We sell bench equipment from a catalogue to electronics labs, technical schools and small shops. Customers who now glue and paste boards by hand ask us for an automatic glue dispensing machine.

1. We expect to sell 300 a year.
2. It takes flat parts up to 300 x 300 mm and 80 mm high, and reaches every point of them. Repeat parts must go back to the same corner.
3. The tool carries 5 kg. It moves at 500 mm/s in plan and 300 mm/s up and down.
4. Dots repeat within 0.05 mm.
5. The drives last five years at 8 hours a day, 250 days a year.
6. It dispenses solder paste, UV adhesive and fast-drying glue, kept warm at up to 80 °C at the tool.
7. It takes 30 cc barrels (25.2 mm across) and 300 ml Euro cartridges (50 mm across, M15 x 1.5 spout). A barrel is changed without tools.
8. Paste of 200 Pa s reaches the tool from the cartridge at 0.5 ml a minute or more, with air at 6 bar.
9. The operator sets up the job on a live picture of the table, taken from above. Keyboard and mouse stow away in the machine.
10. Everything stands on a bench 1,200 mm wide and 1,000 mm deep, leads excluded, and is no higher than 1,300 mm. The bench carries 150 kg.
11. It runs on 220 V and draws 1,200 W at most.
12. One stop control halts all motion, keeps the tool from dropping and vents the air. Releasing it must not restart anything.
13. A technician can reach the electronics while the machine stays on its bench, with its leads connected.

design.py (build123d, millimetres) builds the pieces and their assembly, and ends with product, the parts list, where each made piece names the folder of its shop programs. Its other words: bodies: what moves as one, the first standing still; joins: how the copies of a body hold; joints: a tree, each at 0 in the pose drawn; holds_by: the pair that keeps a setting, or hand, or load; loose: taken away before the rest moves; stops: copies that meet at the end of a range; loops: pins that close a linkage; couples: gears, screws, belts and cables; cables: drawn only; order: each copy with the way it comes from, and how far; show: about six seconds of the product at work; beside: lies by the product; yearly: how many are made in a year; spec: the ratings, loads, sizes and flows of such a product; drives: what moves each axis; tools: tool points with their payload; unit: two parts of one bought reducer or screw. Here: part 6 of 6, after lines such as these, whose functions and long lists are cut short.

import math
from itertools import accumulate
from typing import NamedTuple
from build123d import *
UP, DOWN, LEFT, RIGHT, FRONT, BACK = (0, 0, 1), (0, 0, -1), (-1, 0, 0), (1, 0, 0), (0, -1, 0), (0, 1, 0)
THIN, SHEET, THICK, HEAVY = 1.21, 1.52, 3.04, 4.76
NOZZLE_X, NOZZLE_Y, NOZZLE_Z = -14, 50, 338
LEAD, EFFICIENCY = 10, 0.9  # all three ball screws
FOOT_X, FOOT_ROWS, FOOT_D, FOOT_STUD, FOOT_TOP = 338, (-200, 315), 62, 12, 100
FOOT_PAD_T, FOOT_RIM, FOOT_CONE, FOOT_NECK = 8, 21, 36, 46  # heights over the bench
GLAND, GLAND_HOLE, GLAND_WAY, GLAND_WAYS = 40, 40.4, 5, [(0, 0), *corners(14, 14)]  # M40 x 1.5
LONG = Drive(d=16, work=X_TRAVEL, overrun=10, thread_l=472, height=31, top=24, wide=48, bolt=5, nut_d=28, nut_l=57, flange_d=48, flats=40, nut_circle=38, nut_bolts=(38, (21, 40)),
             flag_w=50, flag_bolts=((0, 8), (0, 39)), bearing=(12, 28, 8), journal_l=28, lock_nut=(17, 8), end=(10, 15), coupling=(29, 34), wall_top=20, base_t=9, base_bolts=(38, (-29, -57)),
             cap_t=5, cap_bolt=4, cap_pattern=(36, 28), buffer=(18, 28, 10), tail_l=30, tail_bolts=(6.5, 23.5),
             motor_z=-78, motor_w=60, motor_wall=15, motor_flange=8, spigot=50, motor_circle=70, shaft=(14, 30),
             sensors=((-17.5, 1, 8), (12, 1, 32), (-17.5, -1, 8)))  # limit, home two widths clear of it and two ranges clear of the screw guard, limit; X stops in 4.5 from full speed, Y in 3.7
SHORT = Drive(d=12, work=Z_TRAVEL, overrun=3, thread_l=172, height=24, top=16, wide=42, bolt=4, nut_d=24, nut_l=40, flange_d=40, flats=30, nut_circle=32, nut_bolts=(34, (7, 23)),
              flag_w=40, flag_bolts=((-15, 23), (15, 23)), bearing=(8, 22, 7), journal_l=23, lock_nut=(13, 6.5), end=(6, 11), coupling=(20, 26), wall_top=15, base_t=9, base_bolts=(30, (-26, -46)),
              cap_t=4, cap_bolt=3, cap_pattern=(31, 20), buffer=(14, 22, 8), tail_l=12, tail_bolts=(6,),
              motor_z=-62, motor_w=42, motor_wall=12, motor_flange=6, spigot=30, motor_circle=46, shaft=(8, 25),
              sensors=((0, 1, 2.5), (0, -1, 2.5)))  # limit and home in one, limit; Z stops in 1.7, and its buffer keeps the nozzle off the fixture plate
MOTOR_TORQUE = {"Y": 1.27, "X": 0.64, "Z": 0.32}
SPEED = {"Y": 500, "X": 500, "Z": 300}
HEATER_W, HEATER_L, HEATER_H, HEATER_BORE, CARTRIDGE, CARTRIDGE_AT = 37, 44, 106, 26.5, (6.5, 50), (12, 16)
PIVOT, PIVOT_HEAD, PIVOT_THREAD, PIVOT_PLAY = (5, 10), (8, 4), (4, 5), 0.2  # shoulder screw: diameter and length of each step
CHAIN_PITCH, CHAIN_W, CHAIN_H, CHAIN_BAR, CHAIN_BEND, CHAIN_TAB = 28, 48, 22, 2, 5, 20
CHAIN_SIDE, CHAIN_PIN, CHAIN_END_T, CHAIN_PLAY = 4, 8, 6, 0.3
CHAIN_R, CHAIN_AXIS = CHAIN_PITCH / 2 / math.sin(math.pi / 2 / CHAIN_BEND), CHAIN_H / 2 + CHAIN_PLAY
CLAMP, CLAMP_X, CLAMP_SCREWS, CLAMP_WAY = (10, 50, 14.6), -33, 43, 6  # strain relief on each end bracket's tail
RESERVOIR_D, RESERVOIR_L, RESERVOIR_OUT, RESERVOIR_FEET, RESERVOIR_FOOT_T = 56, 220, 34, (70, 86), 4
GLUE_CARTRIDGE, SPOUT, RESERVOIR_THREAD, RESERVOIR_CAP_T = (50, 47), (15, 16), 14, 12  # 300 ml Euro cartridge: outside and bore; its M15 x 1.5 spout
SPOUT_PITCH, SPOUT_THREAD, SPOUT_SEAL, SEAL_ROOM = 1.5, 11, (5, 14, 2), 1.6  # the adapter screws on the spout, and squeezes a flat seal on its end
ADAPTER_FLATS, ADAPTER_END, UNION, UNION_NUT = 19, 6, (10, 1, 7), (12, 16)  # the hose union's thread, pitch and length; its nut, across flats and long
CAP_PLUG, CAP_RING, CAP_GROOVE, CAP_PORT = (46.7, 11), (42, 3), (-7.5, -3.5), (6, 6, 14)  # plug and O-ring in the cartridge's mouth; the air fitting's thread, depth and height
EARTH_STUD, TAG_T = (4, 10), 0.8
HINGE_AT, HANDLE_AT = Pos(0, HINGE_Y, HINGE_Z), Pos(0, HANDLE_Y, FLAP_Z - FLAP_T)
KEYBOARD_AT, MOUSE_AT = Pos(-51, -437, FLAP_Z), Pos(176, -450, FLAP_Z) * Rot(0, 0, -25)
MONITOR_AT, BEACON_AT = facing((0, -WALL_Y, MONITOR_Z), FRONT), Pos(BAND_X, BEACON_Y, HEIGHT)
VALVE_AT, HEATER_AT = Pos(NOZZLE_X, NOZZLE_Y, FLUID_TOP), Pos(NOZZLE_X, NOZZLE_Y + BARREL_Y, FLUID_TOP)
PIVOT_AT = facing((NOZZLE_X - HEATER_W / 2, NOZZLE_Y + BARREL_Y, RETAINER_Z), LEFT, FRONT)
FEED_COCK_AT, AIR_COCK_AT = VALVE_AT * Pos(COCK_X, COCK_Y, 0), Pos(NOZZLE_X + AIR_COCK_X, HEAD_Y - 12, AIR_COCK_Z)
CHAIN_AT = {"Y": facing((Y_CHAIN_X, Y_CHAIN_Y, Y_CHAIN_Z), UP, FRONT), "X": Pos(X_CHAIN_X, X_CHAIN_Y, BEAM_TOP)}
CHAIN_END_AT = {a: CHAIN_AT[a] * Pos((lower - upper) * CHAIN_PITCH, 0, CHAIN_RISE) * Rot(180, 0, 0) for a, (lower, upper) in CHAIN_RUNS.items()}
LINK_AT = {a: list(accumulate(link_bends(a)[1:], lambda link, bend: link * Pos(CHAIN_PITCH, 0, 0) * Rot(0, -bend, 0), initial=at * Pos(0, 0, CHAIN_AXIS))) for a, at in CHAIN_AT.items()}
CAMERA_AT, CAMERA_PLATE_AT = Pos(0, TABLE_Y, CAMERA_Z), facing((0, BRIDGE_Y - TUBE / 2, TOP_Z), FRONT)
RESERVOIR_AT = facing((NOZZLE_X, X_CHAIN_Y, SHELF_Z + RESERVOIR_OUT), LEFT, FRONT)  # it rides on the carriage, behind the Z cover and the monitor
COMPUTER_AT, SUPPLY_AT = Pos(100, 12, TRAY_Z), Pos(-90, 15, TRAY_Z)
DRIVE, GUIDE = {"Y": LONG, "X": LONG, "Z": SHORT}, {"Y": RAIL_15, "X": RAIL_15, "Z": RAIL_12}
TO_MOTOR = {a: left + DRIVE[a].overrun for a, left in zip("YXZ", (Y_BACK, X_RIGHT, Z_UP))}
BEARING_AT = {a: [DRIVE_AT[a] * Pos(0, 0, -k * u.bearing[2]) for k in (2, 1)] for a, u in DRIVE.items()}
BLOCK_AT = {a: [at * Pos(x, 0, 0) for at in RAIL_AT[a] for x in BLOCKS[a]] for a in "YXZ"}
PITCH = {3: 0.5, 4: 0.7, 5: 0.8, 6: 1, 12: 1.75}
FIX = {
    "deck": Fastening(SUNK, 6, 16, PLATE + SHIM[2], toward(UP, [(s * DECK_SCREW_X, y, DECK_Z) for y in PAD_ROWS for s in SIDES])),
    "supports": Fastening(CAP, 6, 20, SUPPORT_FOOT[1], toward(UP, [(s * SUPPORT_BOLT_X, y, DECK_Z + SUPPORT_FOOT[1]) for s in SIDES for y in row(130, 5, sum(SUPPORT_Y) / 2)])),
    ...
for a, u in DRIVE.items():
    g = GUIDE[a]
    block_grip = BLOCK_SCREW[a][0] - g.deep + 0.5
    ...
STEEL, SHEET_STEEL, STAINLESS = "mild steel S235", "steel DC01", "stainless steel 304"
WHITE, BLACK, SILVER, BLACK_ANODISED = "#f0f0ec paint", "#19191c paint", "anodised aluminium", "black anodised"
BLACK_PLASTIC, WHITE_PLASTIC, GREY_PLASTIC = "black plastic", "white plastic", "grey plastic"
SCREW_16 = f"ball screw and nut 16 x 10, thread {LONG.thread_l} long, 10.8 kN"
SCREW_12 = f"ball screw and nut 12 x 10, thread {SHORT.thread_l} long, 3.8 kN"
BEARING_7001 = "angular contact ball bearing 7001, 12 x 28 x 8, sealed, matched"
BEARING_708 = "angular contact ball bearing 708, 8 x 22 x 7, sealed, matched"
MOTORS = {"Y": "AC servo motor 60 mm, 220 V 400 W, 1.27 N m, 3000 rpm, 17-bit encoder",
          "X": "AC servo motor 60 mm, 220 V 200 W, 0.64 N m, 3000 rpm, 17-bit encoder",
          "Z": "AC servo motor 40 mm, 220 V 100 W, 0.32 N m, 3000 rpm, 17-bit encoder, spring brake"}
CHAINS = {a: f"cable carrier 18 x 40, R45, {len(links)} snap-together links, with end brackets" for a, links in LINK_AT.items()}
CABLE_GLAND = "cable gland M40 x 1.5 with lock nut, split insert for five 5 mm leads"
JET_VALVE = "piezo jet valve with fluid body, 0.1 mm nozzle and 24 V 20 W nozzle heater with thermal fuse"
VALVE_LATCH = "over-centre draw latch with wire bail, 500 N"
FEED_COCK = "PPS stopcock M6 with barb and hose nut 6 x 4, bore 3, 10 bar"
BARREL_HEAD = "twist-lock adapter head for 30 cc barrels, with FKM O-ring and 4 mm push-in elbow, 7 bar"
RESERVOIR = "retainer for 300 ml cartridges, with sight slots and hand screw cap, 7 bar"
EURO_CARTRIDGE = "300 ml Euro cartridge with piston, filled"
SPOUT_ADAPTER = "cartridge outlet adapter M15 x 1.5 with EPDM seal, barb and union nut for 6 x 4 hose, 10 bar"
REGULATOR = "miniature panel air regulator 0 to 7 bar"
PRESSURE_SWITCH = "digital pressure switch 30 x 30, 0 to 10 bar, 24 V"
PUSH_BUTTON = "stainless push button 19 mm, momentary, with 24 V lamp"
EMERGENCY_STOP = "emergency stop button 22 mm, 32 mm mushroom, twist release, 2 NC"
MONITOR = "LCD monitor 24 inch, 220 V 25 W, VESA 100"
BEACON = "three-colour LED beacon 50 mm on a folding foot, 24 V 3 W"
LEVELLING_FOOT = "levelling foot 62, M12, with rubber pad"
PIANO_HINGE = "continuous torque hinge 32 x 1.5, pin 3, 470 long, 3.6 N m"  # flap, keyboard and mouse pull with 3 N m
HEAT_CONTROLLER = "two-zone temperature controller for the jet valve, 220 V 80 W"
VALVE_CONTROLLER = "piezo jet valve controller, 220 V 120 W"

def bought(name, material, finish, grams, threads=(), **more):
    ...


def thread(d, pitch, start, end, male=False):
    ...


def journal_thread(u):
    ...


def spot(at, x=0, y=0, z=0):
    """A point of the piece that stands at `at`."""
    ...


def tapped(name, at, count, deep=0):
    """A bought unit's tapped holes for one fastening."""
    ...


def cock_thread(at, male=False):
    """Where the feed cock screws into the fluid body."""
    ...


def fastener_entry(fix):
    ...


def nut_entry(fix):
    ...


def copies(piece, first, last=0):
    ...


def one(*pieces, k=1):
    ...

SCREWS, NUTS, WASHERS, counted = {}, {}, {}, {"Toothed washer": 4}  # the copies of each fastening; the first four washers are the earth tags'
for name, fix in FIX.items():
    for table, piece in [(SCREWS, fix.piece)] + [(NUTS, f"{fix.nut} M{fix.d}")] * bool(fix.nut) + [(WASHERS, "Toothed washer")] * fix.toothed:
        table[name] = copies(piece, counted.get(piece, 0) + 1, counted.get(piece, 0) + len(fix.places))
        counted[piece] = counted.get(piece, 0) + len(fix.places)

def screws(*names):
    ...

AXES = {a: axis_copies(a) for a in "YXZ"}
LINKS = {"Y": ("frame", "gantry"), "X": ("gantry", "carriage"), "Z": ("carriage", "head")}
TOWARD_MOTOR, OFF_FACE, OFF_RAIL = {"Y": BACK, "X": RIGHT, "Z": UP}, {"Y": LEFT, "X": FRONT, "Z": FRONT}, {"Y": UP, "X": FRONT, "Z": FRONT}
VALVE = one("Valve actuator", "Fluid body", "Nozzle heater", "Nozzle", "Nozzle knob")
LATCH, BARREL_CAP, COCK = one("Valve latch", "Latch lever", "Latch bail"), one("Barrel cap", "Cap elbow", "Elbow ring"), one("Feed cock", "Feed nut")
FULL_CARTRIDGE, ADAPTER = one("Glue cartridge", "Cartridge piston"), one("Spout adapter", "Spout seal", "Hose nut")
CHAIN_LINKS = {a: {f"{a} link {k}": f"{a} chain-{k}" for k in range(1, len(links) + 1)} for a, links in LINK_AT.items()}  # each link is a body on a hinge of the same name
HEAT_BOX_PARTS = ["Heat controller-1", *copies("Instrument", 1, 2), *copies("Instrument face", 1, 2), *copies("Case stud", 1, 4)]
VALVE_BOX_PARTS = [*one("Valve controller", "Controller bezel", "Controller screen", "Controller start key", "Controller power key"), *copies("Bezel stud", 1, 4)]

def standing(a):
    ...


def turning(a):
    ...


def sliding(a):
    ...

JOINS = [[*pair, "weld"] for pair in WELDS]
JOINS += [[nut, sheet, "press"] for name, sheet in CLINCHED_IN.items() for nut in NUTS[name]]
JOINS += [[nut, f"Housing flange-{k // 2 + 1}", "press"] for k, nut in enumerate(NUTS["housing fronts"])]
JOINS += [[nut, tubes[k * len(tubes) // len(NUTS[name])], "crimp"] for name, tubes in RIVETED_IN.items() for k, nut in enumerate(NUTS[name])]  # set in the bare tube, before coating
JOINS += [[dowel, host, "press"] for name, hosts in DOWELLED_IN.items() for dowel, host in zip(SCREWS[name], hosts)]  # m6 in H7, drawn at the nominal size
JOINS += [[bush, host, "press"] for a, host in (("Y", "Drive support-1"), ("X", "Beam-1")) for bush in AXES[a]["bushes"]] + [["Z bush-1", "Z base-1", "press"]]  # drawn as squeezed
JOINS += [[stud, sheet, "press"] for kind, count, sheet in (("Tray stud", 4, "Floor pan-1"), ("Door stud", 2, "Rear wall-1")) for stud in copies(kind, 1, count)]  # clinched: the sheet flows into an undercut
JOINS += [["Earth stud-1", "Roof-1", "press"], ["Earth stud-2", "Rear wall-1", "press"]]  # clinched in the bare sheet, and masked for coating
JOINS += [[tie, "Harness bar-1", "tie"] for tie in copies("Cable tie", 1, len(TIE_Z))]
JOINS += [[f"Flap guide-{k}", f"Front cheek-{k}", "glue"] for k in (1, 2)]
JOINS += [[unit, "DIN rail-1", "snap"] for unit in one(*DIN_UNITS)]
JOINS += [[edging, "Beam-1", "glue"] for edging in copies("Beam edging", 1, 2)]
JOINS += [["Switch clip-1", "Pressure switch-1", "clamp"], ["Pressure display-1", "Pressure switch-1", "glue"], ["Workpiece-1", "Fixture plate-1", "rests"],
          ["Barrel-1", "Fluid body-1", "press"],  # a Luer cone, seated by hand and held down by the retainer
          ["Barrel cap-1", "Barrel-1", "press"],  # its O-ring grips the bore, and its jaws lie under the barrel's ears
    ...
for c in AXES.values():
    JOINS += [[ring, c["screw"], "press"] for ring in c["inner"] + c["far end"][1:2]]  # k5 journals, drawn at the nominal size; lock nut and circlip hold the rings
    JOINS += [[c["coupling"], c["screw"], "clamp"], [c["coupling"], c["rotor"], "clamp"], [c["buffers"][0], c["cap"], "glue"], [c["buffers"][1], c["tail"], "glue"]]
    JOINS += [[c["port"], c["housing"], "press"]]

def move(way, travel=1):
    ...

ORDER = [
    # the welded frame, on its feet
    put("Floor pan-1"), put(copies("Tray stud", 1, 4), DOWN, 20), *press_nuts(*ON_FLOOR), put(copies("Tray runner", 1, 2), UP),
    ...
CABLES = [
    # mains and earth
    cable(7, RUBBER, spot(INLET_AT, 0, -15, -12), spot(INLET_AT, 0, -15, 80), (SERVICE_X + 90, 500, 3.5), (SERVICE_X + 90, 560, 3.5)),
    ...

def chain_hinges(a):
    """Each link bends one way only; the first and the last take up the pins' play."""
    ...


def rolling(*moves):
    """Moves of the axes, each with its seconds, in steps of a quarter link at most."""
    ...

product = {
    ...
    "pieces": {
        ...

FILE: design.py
        "Ball screw": bought(SCREW_16, "bearing steel", "bright steel", 680, journal_thread(LONG)),
        "Ball nut": bought(SCREW_16, "bearing steel", "grey steel", 241),
        "Z ball screw": bought(SCREW_12, "bearing steel", "bright steel", 145, journal_thread(SHORT)),
        "Z ball nut": bought(SCREW_12, "bearing steel", "grey steel", 135),
        "Grease port": bought("flush drive-in grease nipple 6 x 6, funnel type", "brass", "brass", 1.1),
        "Fixed bearing inner ring": bought(BEARING_7001, "bearing steel", "ground steel", 7),
        "Fixed bearing outer ring": bought(BEARING_7001, "bearing steel", "ground steel", 14),
        "Z bearing inner ring": bought(BEARING_708, "bearing steel", "ground steel", 4),
        "Z bearing outer ring": bought(BEARING_708, "bearing steel", "ground steel", 8),
        "Tail bearing inner ring": {"bought": "BEARING 6000"},
        "Tail bearing outer ring": {"bought": "BEARING 6000"},
        "Circlip": bought("shaft circlip DIN 471 10 x 1, groove 9.6 x 1.1", "spring steel", "blackened spring steel", 0.43, flexible=True),
        "Lock nut": bought("bearing lock nut M12 x 1 with locking set screw", "steel", "blackened steel", 8, thread(12, 1, 0, -LONG.lock_nut[1])),
        "Z lock nut": bought("bearing lock nut M8 x 1 with locking set screw", "steel", "blackened steel", 4, thread(8, 1, 0, -SHORT.lock_nut[1])),
        "Coupling": bought("disc coupling with clamp hubs 29 x 34, bores 10 and 14, 4 N m", "aluminium", "aluminium", 62),
        "Z coupling": bought("disc coupling with clamp hubs 20 x 26, bores 6 and 8, 1 N m", "aluminium", "aluminium", 18),
        "Buffer": bought("polyurethane buffer ring 18 x 28 x 10, self-adhesive", "polyurethane", "#d8b04a plastic", 4.3),
        "Z buffer": bought("polyurethane buffer ring 14 x 22 x 8, self-adhesive", "polyurethane", "#d8b04a plastic", 2.2),
        "Y motor": bought(MOTORS["Y"], "aluminium", BLACK, 880),
        "Y rotor": bought(MOTORS["Y"], "steel", "bright steel", 370),
        "X motor": bought(MOTORS["X"], "aluminium", BLACK, 610),
        "X rotor": bought(MOTORS["X"], "steel", "bright steel", 260),
        "Z motor": bought(MOTORS["Z"], "aluminium", BLACK, 530),
        "Z rotor": bought(MOTORS["Z"], "steel", "bright steel", 130),
        "Axis sensor": bought("flat inductive proximity sensor 12 x 7 x 27, 4 mm, NPN, 24 V", "PBT", BLACK_PLASTIC, 6),
        **{f"{a} chain": bought(name, "PA6", "#3a3a3e plastic", 7.5) for a, name in CHAINS.items()},
        **{f"{a} chain anchor": bought(name, "aluminium", BLACK_ANODISED, 22, tapped(f"{a} anchor clamp", CHAIN_AT[a], 2, CHAIN_AXIS - CLAMP[2] / 2)) for a, name in CHAINS.items()},
        **{f"{a} chain end": bought(name, "aluminium", BLACK_ANODISED, 44, tapped(f"{a} chain end", CHAIN_END_AT[a], 2, CHAIN_END_T + CHAIN_BAR) + tapped(f"{a} end clamp", CHAIN_END_AT[a], 2))
           for a, name in CHAINS.items()},
        "Lead clamp": bought("strain relief block for ten leads to 6 mm, rubber lined", "PA6", BLACK_PLASTIC, 5),
        "Beam edging": bought("open edge guard for a 38 x 22 hollow", "PA6", BLACK_PLASTIC, 2.2),
        "Roof edging": bought("self-gripping edge trim for 1.2 mm sheet, 200 long", "rubber", "black rubber", 2.8),
        "Valve actuator": bought(JET_VALVE, STAINLESS, "stainless steel", 380, tapped("valve", VALVE_AT, 4)),
        "Fluid body": bought(JET_VALVE, STAINLESS, "stainless steel", 260, cock_thread(VALVE_AT)),
        "Nozzle heater": bought(JET_VALVE, "aluminium", BLACK_ANODISED, 45),
        "Nozzle": bought(JET_VALVE, STAINLESS, "stainless steel", 4),
        "Nozzle knob": bought(JET_VALVE, STAINLESS, "stainless steel", 5),
        "Feed cock": bought(FEED_COCK, "PPS", BLACK_PLASTIC, 3, cock_thread(FEED_COCK_AT, male=True)),
        "Feed nut": bought(FEED_COCK, "PP", WHITE_PLASTIC, 0.3),
        "Barrel": bought("dispensing barrel 30 cc, Nordson EFD pattern, 25.2 x 22.6, with Luer cone, for 125 C", "PPSU", "#bfe3da plastic", 16),
        "Barrel piston": bought("wiper piston for 30 cc barrels, for 125 C", "PTFE", WHITE_PLASTIC, 3),
        "Barrel cap": bought(BARREL_HEAD, "PPS", "#ece8dc plastic", 20),
        "Cap elbow": bought(BARREL_HEAD, "PBT", BLACK_PLASTIC, 2),
        "Elbow ring": bought(BARREL_HEAD, "POM", "#2a7fd4 plastic", 0.5),
        "Air cock": bought("in-line hand valve 3/2 for 4 mm tube, 10 bar", "brass", "nickel", 16),
        "Retainer pivot": bought("shoulder screw 5 x 10, M4", STAINLESS, "stainless steel", 3.4, thread(PIVOT_THREAD[0], PITCH[PIVOT_THREAD[0]], 0, -PIVOT_THREAD[1], male=True)),
        "Retainer rubber": bought("push-in silicone bumper 8 x 4", "silicone rubber", "black rubber", 0.3),
        "Cartridge heater": bought("cartridge heater 6.5 x 50, 24 V 40 W with thermocouple and thermal fuse", STAINLESS, "stainless steel", 9),
        "Valve latch": bought(VALVE_LATCH, STAINLESS, "stainless steel", 12),
        "Latch lever": bought(VALVE_LATCH, STAINLESS, "stainless steel", 16),
        "Latch bail": bought(VALVE_LATCH, STAINLESS, "stainless steel", 6.6),
        "Reservoir": bought(RESERVOIR, "aluminium", "aluminium", 290, thread(RESERVOIR_D, 2, RESERVOIR_L / 2, RESERVOIR_L / 2 - RESERVOIR_THREAD - 3, male=True)),
        "Reservoir cap": bought(RESERVOIR, "aluminium", BLACK_ANODISED, 150, thread(RESERVOIR_D, 2, -RESERVOIR_THREAD, 0) + thread(CAP_PORT[0], PITCH[CAP_PORT[0]], RESERVOIR_CAP_T, RESERVOIR_CAP_T - CAP_PORT[1] - 2)),
        "Cap O-ring": {"bought": f"ORING {CAP_RING[0]}x{CAP_RING[1]}"},
        "Cap fitting": bought("swivel push-in fitting M6 for 4 mm tube, with sealing face, 10 bar", "brass", "nickel", 8, thread(CAP_PORT[0], PITCH[CAP_PORT[0]], 0, -CAP_PORT[1], male=True)),
        "Reservoir shut-off": bought("hand valve 3/2 with vent and bracket, 4 mm push-in, 10 bar", "PBT", GREY_PLASTIC, 22),
        "Glue cartridge": bought(EURO_CARTRIDGE, "PP", WHITE_PLASTIC, 374, thread(SPOUT[0], SPOUT_PITCH, -RESERVOIR_L / 2 - 1, -RESERVOIR_L / 2 - SPOUT[1], male=True)),
        "Cartridge piston": bought(EURO_CARTRIDGE, "HDPE", WHITE_PLASTIC, 6),
        "Spout adapter": bought(SPOUT_ADAPTER, STAINLESS, "stainless steel", 28, thread(SPOUT[0], SPOUT_PITCH, -SPOUT_THREAD, SEAL_ROOM) + thread(*UNION[:2], ADAPTER_END, ADAPTER_END + UNION[2], male=True)),
        "Spout seal": bought(SPOUT_ADAPTER, "EPDM rubber", "black rubber", 0.3),
        "Hose nut": bought(SPOUT_ADAPTER, STAINLESS, "stainless steel", 8, thread(*UNION[:2], 1 - UNION[2], 1)),
        "Air filter": bought("air filter with shut-off and bracket, 8 mm push-in, 10 bar", "aluminium", GREY_PLASTIC, 230),
        "Regulator": bought(REGULATOR, "aluminium", WHITE_PLASTIC, 60, thread(20, 1, 0, -12, male=True)),
        "Regulator nut": bought(REGULATOR, "brass", "nickel", 3, thread(20, 1, -SHEET, -SHEET - 3)),
        "Pressure switch": bought(PRESSURE_SWITCH, "PBT", WHITE_PLASTIC, 36),
        "Pressure display": bought(PRESSURE_SWITCH, "PC", "#7a1018 plastic", 1),
        "Switch clip": bought("panel clip for the pressure switch", "POM", BLACK_PLASTIC, 4),
        "Solenoid valve": bought("solenoid valve 3/2, 24 V 2.5 W, 4 mm push-in, 8 bar", "aluminium", "aluminium", 130),
        "Branch fitting": bought("plug-in Y connector for 4 mm tube, 10 bar", "PBT", BLACK_PLASTIC, 4),
        "Button body": bought(PUSH_BUTTON, STAINLESS, "stainless steel", 21.6, thread(19, 1, 0, -16, male=True)),
        "Red button": bought(PUSH_BUTTON, STAINLESS, "#d0585c paint", 3.6),
        "Green button": bought(PUSH_BUTTON, STAINLESS, "#62c8a4 paint", 3.6),
        "Plain button": bought(PUSH_BUTTON, STAINLESS, "stainless steel", 3.6),
        "Button nut": bought(PUSH_BUTTON, "brass", "nickel", 4.2, thread(19, 1, -SHEET, -SHEET - 3)),
        "Stop button body": bought(EMERGENCY_STOP, "PA6", BLACK_PLASTIC, 14, thread(22, 1.5, -0.5, -14, male=True)),
        "Stop button head": bought(EMERGENCY_STOP, "PA6", "#b8121c plastic", 9),
        "Stop button nut": bought(EMERGENCY_STOP, "PA6", GREY_PLASTIC, 4, thread(22, 1.5, 0, 6)),
        "Stop button contacts": bought(EMERGENCY_STOP, "PA6", GREY_PLASTIC, 28),
        "Pendant socket": bought("USB A panel socket with flange", "PVC", "#55565a plastic", 8),
        "Monitor": bought(MONITOR, "ABS", BLACK_PLASTIC, 2600, tapped("monitor", MONITOR_AT, 4)),
        "Screen": bought(MONITOR, "glass", "#b9c8e6 plastic", 400),
        "Video plug": bought("moulded HDMI plug of the video lead, with strain relief", "PVC", BLACK_PLASTIC, 9),
        "Beacon foot": bought(BEACON, "ABS", WHITE_PLASTIC, 90),
        "Beacon stem": bought(BEACON, "aluminium", "aluminium", 10),
        "Beacon pivot": bought(BEACON, "steel", "nickel", 1),
        "Beacon body": bought(BEACON, "ABS", WHITE_PLASTIC, 80),
        "Beacon lens": bought(BEACON, "PC", "#fbd9c0 plastic", 40),
        "Foot": bought(LEVELLING_FOOT, "steel", "#46464a paint", 300, thread(FOOT_STUD, PITCH[FOOT_STUD], FOOT_NECK, FOOT_TOP, male=True)),
        "Foot pad": bought(LEVELLING_FOOT, "rubber", "#d8621c rubber", 25),
        "Foot nut": {"bought": "ISO4035 M12"},
        "Fixed leaf": bought(PIANO_HINGE, "steel", WHITE, 135),
        "Flap leaf": bought(PIANO_HINGE, "steel", WHITE, 110),
        "Handle": bought("frame handle, 104 between M4 holes", "aluminium", BLACK, 70, tapped("handle", HANDLE_AT, 2)),
        "Pot magnet": bought("pot magnet 16, countersunk for M3, 15 N", "steel", "nickel", 6),
        "Keyboard": bought("compact USB keyboard", "ABS", BLACK_PLASTIC, 350),
        "Mouse": bought("USB mouse", "ABS", BLACK_PLASTIC, 75),
        "Workpiece": bought("the customer's part", "ABS", WHITE_PLASTIC, 150, prop=True),

        "Heat controller": bought(HEAT_CONTROLLER, "aluminium", BLACK, 1250),
        "Instrument": bought(HEAT_CONTROLLER, "PC", "#77787c plastic", 8),
        "Instrument face": bought(HEAT_CONTROLLER, "PC", "#26262c plastic", 3),
        "Case stud": bought(HEAT_CONTROLLER, "steel", "nickel", 1),
        "Valve controller": bought(VALVE_CONTROLLER, "aluminium", "aluminium", 1500),
        "Controller bezel": bought(VALVE_CONTROLLER, "aluminium", "#22b4e6 paint", 180),
        "Controller screen": bought(VALVE_CONTROLLER, "glass", "#2c2d38 plastic", 15),
        "Controller start key": bought(VALVE_CONTROLLER, "PC", "#1768c4 plastic", 1),
        "Controller power key": bought(VALVE_CONTROLLER, "PC", "#8c1620 plastic", 1),
        "Bezel stud": bought(VALVE_CONTROLLER, "steel", "blackened steel", 1),
        "Camera": bought("USB 3 camera 29 x 29, 8 megapixels, C-mount", "aluminium", BLACK, 80, tapped("camera", CAMERA_AT, 4) + thread(25.4, 0.794, 0, 5)),
        "Lens": bought("C-mount lens 6 mm", "aluminium", BLACK, 65, thread(25.4, 0.794, 0, 4, male=True)),
        "Lamp": bought("LED bar 400, 24 V 8 W", "aluminium", "aluminium", 240),
        "Servo drive": bought("AC servo drive 220 V, to 400 W, 2.8 A, 9 A peak, with quick-stop input, two-channel STO and brake output", "PC-ABS V0", "#3c3e44 plastic", 800),
        "Computer": bought("fanless industrial computer with 4-axis motion card, 220 V 60 W", "aluminium", "#5a5d64 paint", 1700),
        "Power supply": bought("enclosed power supply 24 V 150 W, 6.5 A, 159 x 97 x 30", "aluminium", "aluminium", 480, tapped("supply", SUPPLY_AT, 4)),
        "Mains filter": bought("mains filter 250 V 10 A", "steel", "zinc steel", 160),
        "DIN rail": bought("top-hat rail EN 60715 35 x 7.5, 210 long", "steel", "zinc steel", 70),
        "Breaker": bought("circuit breaker 2-pole C10, 250 V, DIN rail", "PA6 V0", WHITE_PLASTIC, 220),
        "Terminal row": bought("terminal blocks 2.5 mm2 for L, N and PE, DIN rail", "PA6 V0", GREY_PLASTIC, 120),
        "Contactor": bought("contactor 12 A with mirror contact, coil 24 V 4 W, DIN rail", "PA6 V0", GREY_PLASTIC, 340),
        "Safety relay": bought("two-channel safety relay 24 V 2 W with monitored reset, instant and 0.2 s delayed contacts, DIN rail", "PA6 V0", "#e8c020 plastic", 170),
        "Fan": bought("axial fan 80 x 80 x 25, 24 V 2.4 W", "PBT", BLACK_PLASTIC, 74),
        "Fan guard": bought("fan guard 80 with filter mat", "ABS", BLACK_PLASTIC, 22),
        "Mains inlet": bought("mains inlet module C14 with two-pole rocker switch and fuse, 250 V 10 A", "PA6", BLACK_PLASTIC, 29),
        "Mains plug": bought("moulded C13 plug of a mains cord, with strain relief", "PVC", BLACK_PLASTIC, 26),
        "Cable gland": bought(CABLE_GLAND, "PA6", BLACK_PLASTIC, 55, thread(GLAND, 1.5, 0, -10, male=True)),
        "Gland nut": bought(CABLE_GLAND, "PA6", BLACK_PLASTIC, 7, thread(GLAND, 1.5, -THIN, -THIN - 7)),
        "Lead grommet": bought("open rubber grommet 18 x 13", "rubber", "black rubber", 1.1),
        "Sensor bush": bought("cable bush 3 x 4.5 x 8", "rubber", "black rubber", 0.09),
        "Z bush": bought("cable bush 5.5 x 7.5 x 12", "rubber", "black rubber", 0.3),
        "Cable tie": bought("nylon cable tie, 3.6 wide", "PA6", BLACK_PLASTIC, 0.6),
        "Deck shim": bought("slotted laminated shim 35 x 30 x 0.5, peels in layers of 0.05", STAINLESS, "stainless steel", 3.7),
        "Post sleeve": bought("plain spacer sleeve 5.3 x 8 x 25.4", "steel", "zinc steel", 5.6),
        "Toothed washer": bought("toothed lock washer DIN 6797 A 4.3", "spring steel", "zinc steel", 0.14),
        "Earth stud": {"bought": f"STUD M{EARTH_STUD[0]}x{EARTH_STUD[1]}"},
        "Earth nut": {"bought": f"ISO10511 M{EARTH_STUD[0]}", "finish": "brass"},
        "Earth tag": bought("ring terminal M4, 1.5 mm2", "copper", "tin", 1),
        "Tray stud": bought("self-clinching keyhole standoff, 7 high, for 3 mm sheet", STAINLESS, "stainless steel", 3),
        "Door stud": bought("self-clinching keyhole fastener, flush, for 1.2 mm sheet", STAINLESS, "stainless steel", 1),
        **{fix.piece: fastener_entry(fix) for fix in FIX.values()},
        **{f"{fix.nut} M{fix.d}": nut_entry(fix) for fix in FIX.values() if fix.nut},
    },
    "bodies": {
        "frame": ["Floor pan-1"],
        "gantry": [*one("Beam", "Drive riser", "Idle riser", "Drive arm", "Beam cover", "Beam skirt", "Beam tag", "X chain anchor", "Y chain end"), *copies("Beam edging", 1, 2), *copies("Lead clamp", 2, 3),
                   *sliding("Y"), *standing("X"), *screws("arm", "beam", "beam dowels", "skirt", "cover posts", "beam cover", "beam tag", "beam blanks", "X dowels", "X chain", "Y chain end", "Y end clamp", "X anchor clamp")],
        "carriage": [*one("Carriage plate", "Z base", "Z bush", "Z cover", "Chain bracket", "X chain end"), *copies("Lead clamp", 4, 5),
                     *one("Reservoir", "Reservoir cap", "Cap O-ring", "Cap fitting", "Reservoir shut-off", "Branch fitting"), *FULL_CARTRIDGE, *ADAPTER, *screws("shut-off"), *NUTS["shut-off"],
                     *sliding("X"), *standing("Z"), *screws("Z base", "Z base dowels", "Z cover", "chain bracket", "X chain end", "X end clamp", "head clamp", "reservoir"), *NUTS["head clamp"], *NUTS["reservoir"]],
        "head": [*one("Z slide", "Head plate", "Valve spacer", "Barrel jacket", "Retainer pivot", "Barrel", "Barrel piston", "Cartridge heater", "Air cock"), *one("Earth tag", "Toothed washer", k=4),
                 *VALVE, *LATCH, *BARREL_CAP, *COCK, *sliding("Z"), *screws("head plate", "valve", "jacket dowels", "cartridge", "retainer stop", "latch", "head earth")],
        "retainer": one("Cap retainer", "Retainer rubber"),
        **{f"{a} screw": turning(a) for a in AXES},
        **{body: [link] for links in CHAIN_LINKS.values() for body, link in links.items()},
        "flap": [*one("Flap pan", "Flap skin", "Mouse pocket", "Flap leaf", "Handle", "Keyboard"), *screws("flap leaf", "handle"), *NUTS["flap leaf"]],
        "mouse": ["Mouse-1"],
    },
    "joins": JOINS,
    "joints": [
        # The slides run from buffer to buffer; the controller keeps them to the working travel.
        *({"name": a, "type": "slide", "on": LINKS[a][0], "moves": LINKS[a][1], "at": spot(BLOCK_AT[a][0], z=GUIDE[a].high / 2), "axis": TOWARD_MOTOR[a], "range": [TO_MOTOR[a] - DRIVE[a].travel, TO_MOTOR[a]]} for a in AXES),
        *({"name": f"{a} screw", "type": "hinge", "on": LINKS[a][0], "moves": f"{a} screw", "at": spot(BEARING_AT[a][1]), "axis": TOWARD_MOTOR[a]} for a in AXES),
        *chain_hinges("Y"), *chain_hinges("X"),
        {"name": "retainer", "type": "hinge", "on": "head", "moves": "retainer", "at": spot(PIVOT_AT, z=PIVOT[1] / 2), "axis": RIGHT, "range": [0, 90], "holds_by": one("Retainer rubber", "Barrel cap")},
        {"name": "flap", "type": "hinge", "on": "frame", "moves": "flap", "at": spot(HINGE_AT), "axis": LEFT, "range": [0, 90], "holds_by": one("Fixed leaf", "Flap leaf")},
        {"name": "mouse", "type": "slide", "on": "flap", "moves": "mouse", "at": spot(MOUSE_AT), "axis": FRONT, "range": [0, 250], "loose": True},  # it goes into its pocket before the flap is shut
    ],
    "loops": [{"between": [list(links)[-1], LINKS[a][1]], "at": spot(LINK_AT[a][-1], CHAIN_PITCH), "axis": move(LINK_AT[a][-1].y_axis.direction)} for a, links in CHAIN_LINKS.items()],
    "stops": [
        *({"joint": a, "at": end, "between": [c["nut"], buffer]} for a, c in AXES.items() for end, buffer in zip((TO_MOTOR[a], TO_MOTOR[a] - DRIVE[a].travel), c["buffers"])),
        *({"joint": "retainer", "at": end, "between": ["Cap retainer-1", *SCREWS["retainer stop"]]} for end in (0, 90)),
        {"joint": "flap", "at": 0, "between": ["Flap pan-1", "Front panel-1"]},
        {"joint": "flap", "at": 90, "between": ["Flap skin-1", "Pot magnet-1"]},
    ],
    "couples": [{"follows": f"{a} screw", "drive": a, "ratio": -360 / LEAD, "between": [c["screw"], c["nut"]], "unit": True} for a, c in AXES.items()],
    "drives": [{"joint": a, "by": [c["motor"], c["rotor"]], "rated": (thrust := round(MOTOR_TORQUE[a] * 2000 * math.pi * EFFICIENCY / LEAD)), "peak": 3 * thrust, "speed": SPEED[a], "brake": a == "Z"} for a, c in AXES.items()],
    "tools": [{"on": "Nozzle-1", "at": [NOZZLE_X, NOZZLE_Y, NOZZLE_Z], "payload_kg": 5}],
    # Supply rails
    #   220 V, 10 A: inlet with switch and fuse, filter, C10 breaker, terminal row. It feeds computer, monitor, 24 V supply and both controllers; earth wires go to floor pan, rear wall and roof.
    #   220 V switched, 12 A: contactor. It feeds the three servo drives (700 W of motors).
    #   24 V, 6.5 A: enclosed supply, through the terminal board's 3 A fuse. It feeds sensors, buttons, fans, lamps, beacon and safety relay (1.7 A).
    #   24 V switched: an instant contact of the safety relay. It feeds the Z brake, the air valve and the valve's trigger, and a board input reports it to the computer.
    # Loads and inputs
    #   Y motor (2.8 A, 8.4 peak), X motor (1.6 A, 4.8 peak), Z motor (1.1 A, 3.3 peak): servo drives 1, 2 and 3, each by a 6 mm lead of 0.75 mm2 cores.
    #   Encoders: their own drives, by 5 mm leads. The drives take their commands from the computer's motion card.
    #   Z brake (0.3 A): the Z drive's brake contact works the board's brake transistor, whose Zener clamp lets the coil drop in 20 ms; two more cores of the Z motor's lead.
    #   Eight axis sensors, three buttons, pressure switch: optocoupler inputs of the board, each on a keyed plug and a lead of its own.
    #   Air valve, lamps, beacon, valve trigger: transistor outputs of the board. Fans: its 24 V. Camera, monitor and front socket: the computer.
    #   Piezo stack and heaters: the two controllers, through the rear gland and both chains.
    #   Stop button: both contacts to the safety relay. At once it opens the drives' quick-stop inputs and the switched 24 V: the axes brake, the Z brake closes, barrel and reservoir vent.
    #     After 0.2 s it opens both STO channels of each drive, and the contactor.
    #   Reset (the lowest button): to the safety relay, in series with the contactor's mirror contact. Releasing the stop button restarts nothing.
    "cables": CABLES,
    "order": ORDER,
    "show": rolling(({"Y": -120, "X": -70}, 0.6), ({"Z": -49}, 0.4), ({"Y": -275}, 0.8), ({"X": 25}, 0.5), ({"Y": -120}, 0.8), ({"X": -70}, 0.5),
                    ({"Z": 30}, 0.4), ({"X": 170, "Y": -300}, 0.9), ({"X": 0, "Y": 0, "Z": 0}, 1.1)),
    "beside": HEAT_BOX_PARTS + VALVE_BOX_PARTS,
    "spec": {
        "grams": 114000,  # an estimate: 110 kg for the machine, and 4 kg for the controllers, keyboard and mouse
        "volts": 220,
        "watts": 1200,
        "hot": {"Cartridge heater-1": 80},
        "flows": [{"of": "glue", "bar": 6, "in": start, "out": [NOZZLE_X, NOZZLE_Y, NOZZLE_Z + 4], "bore": 1} for start in (spot(HEATER_AT, z=HEATER_H / 2), spot(RESERVOIR_AT))],
    },
}
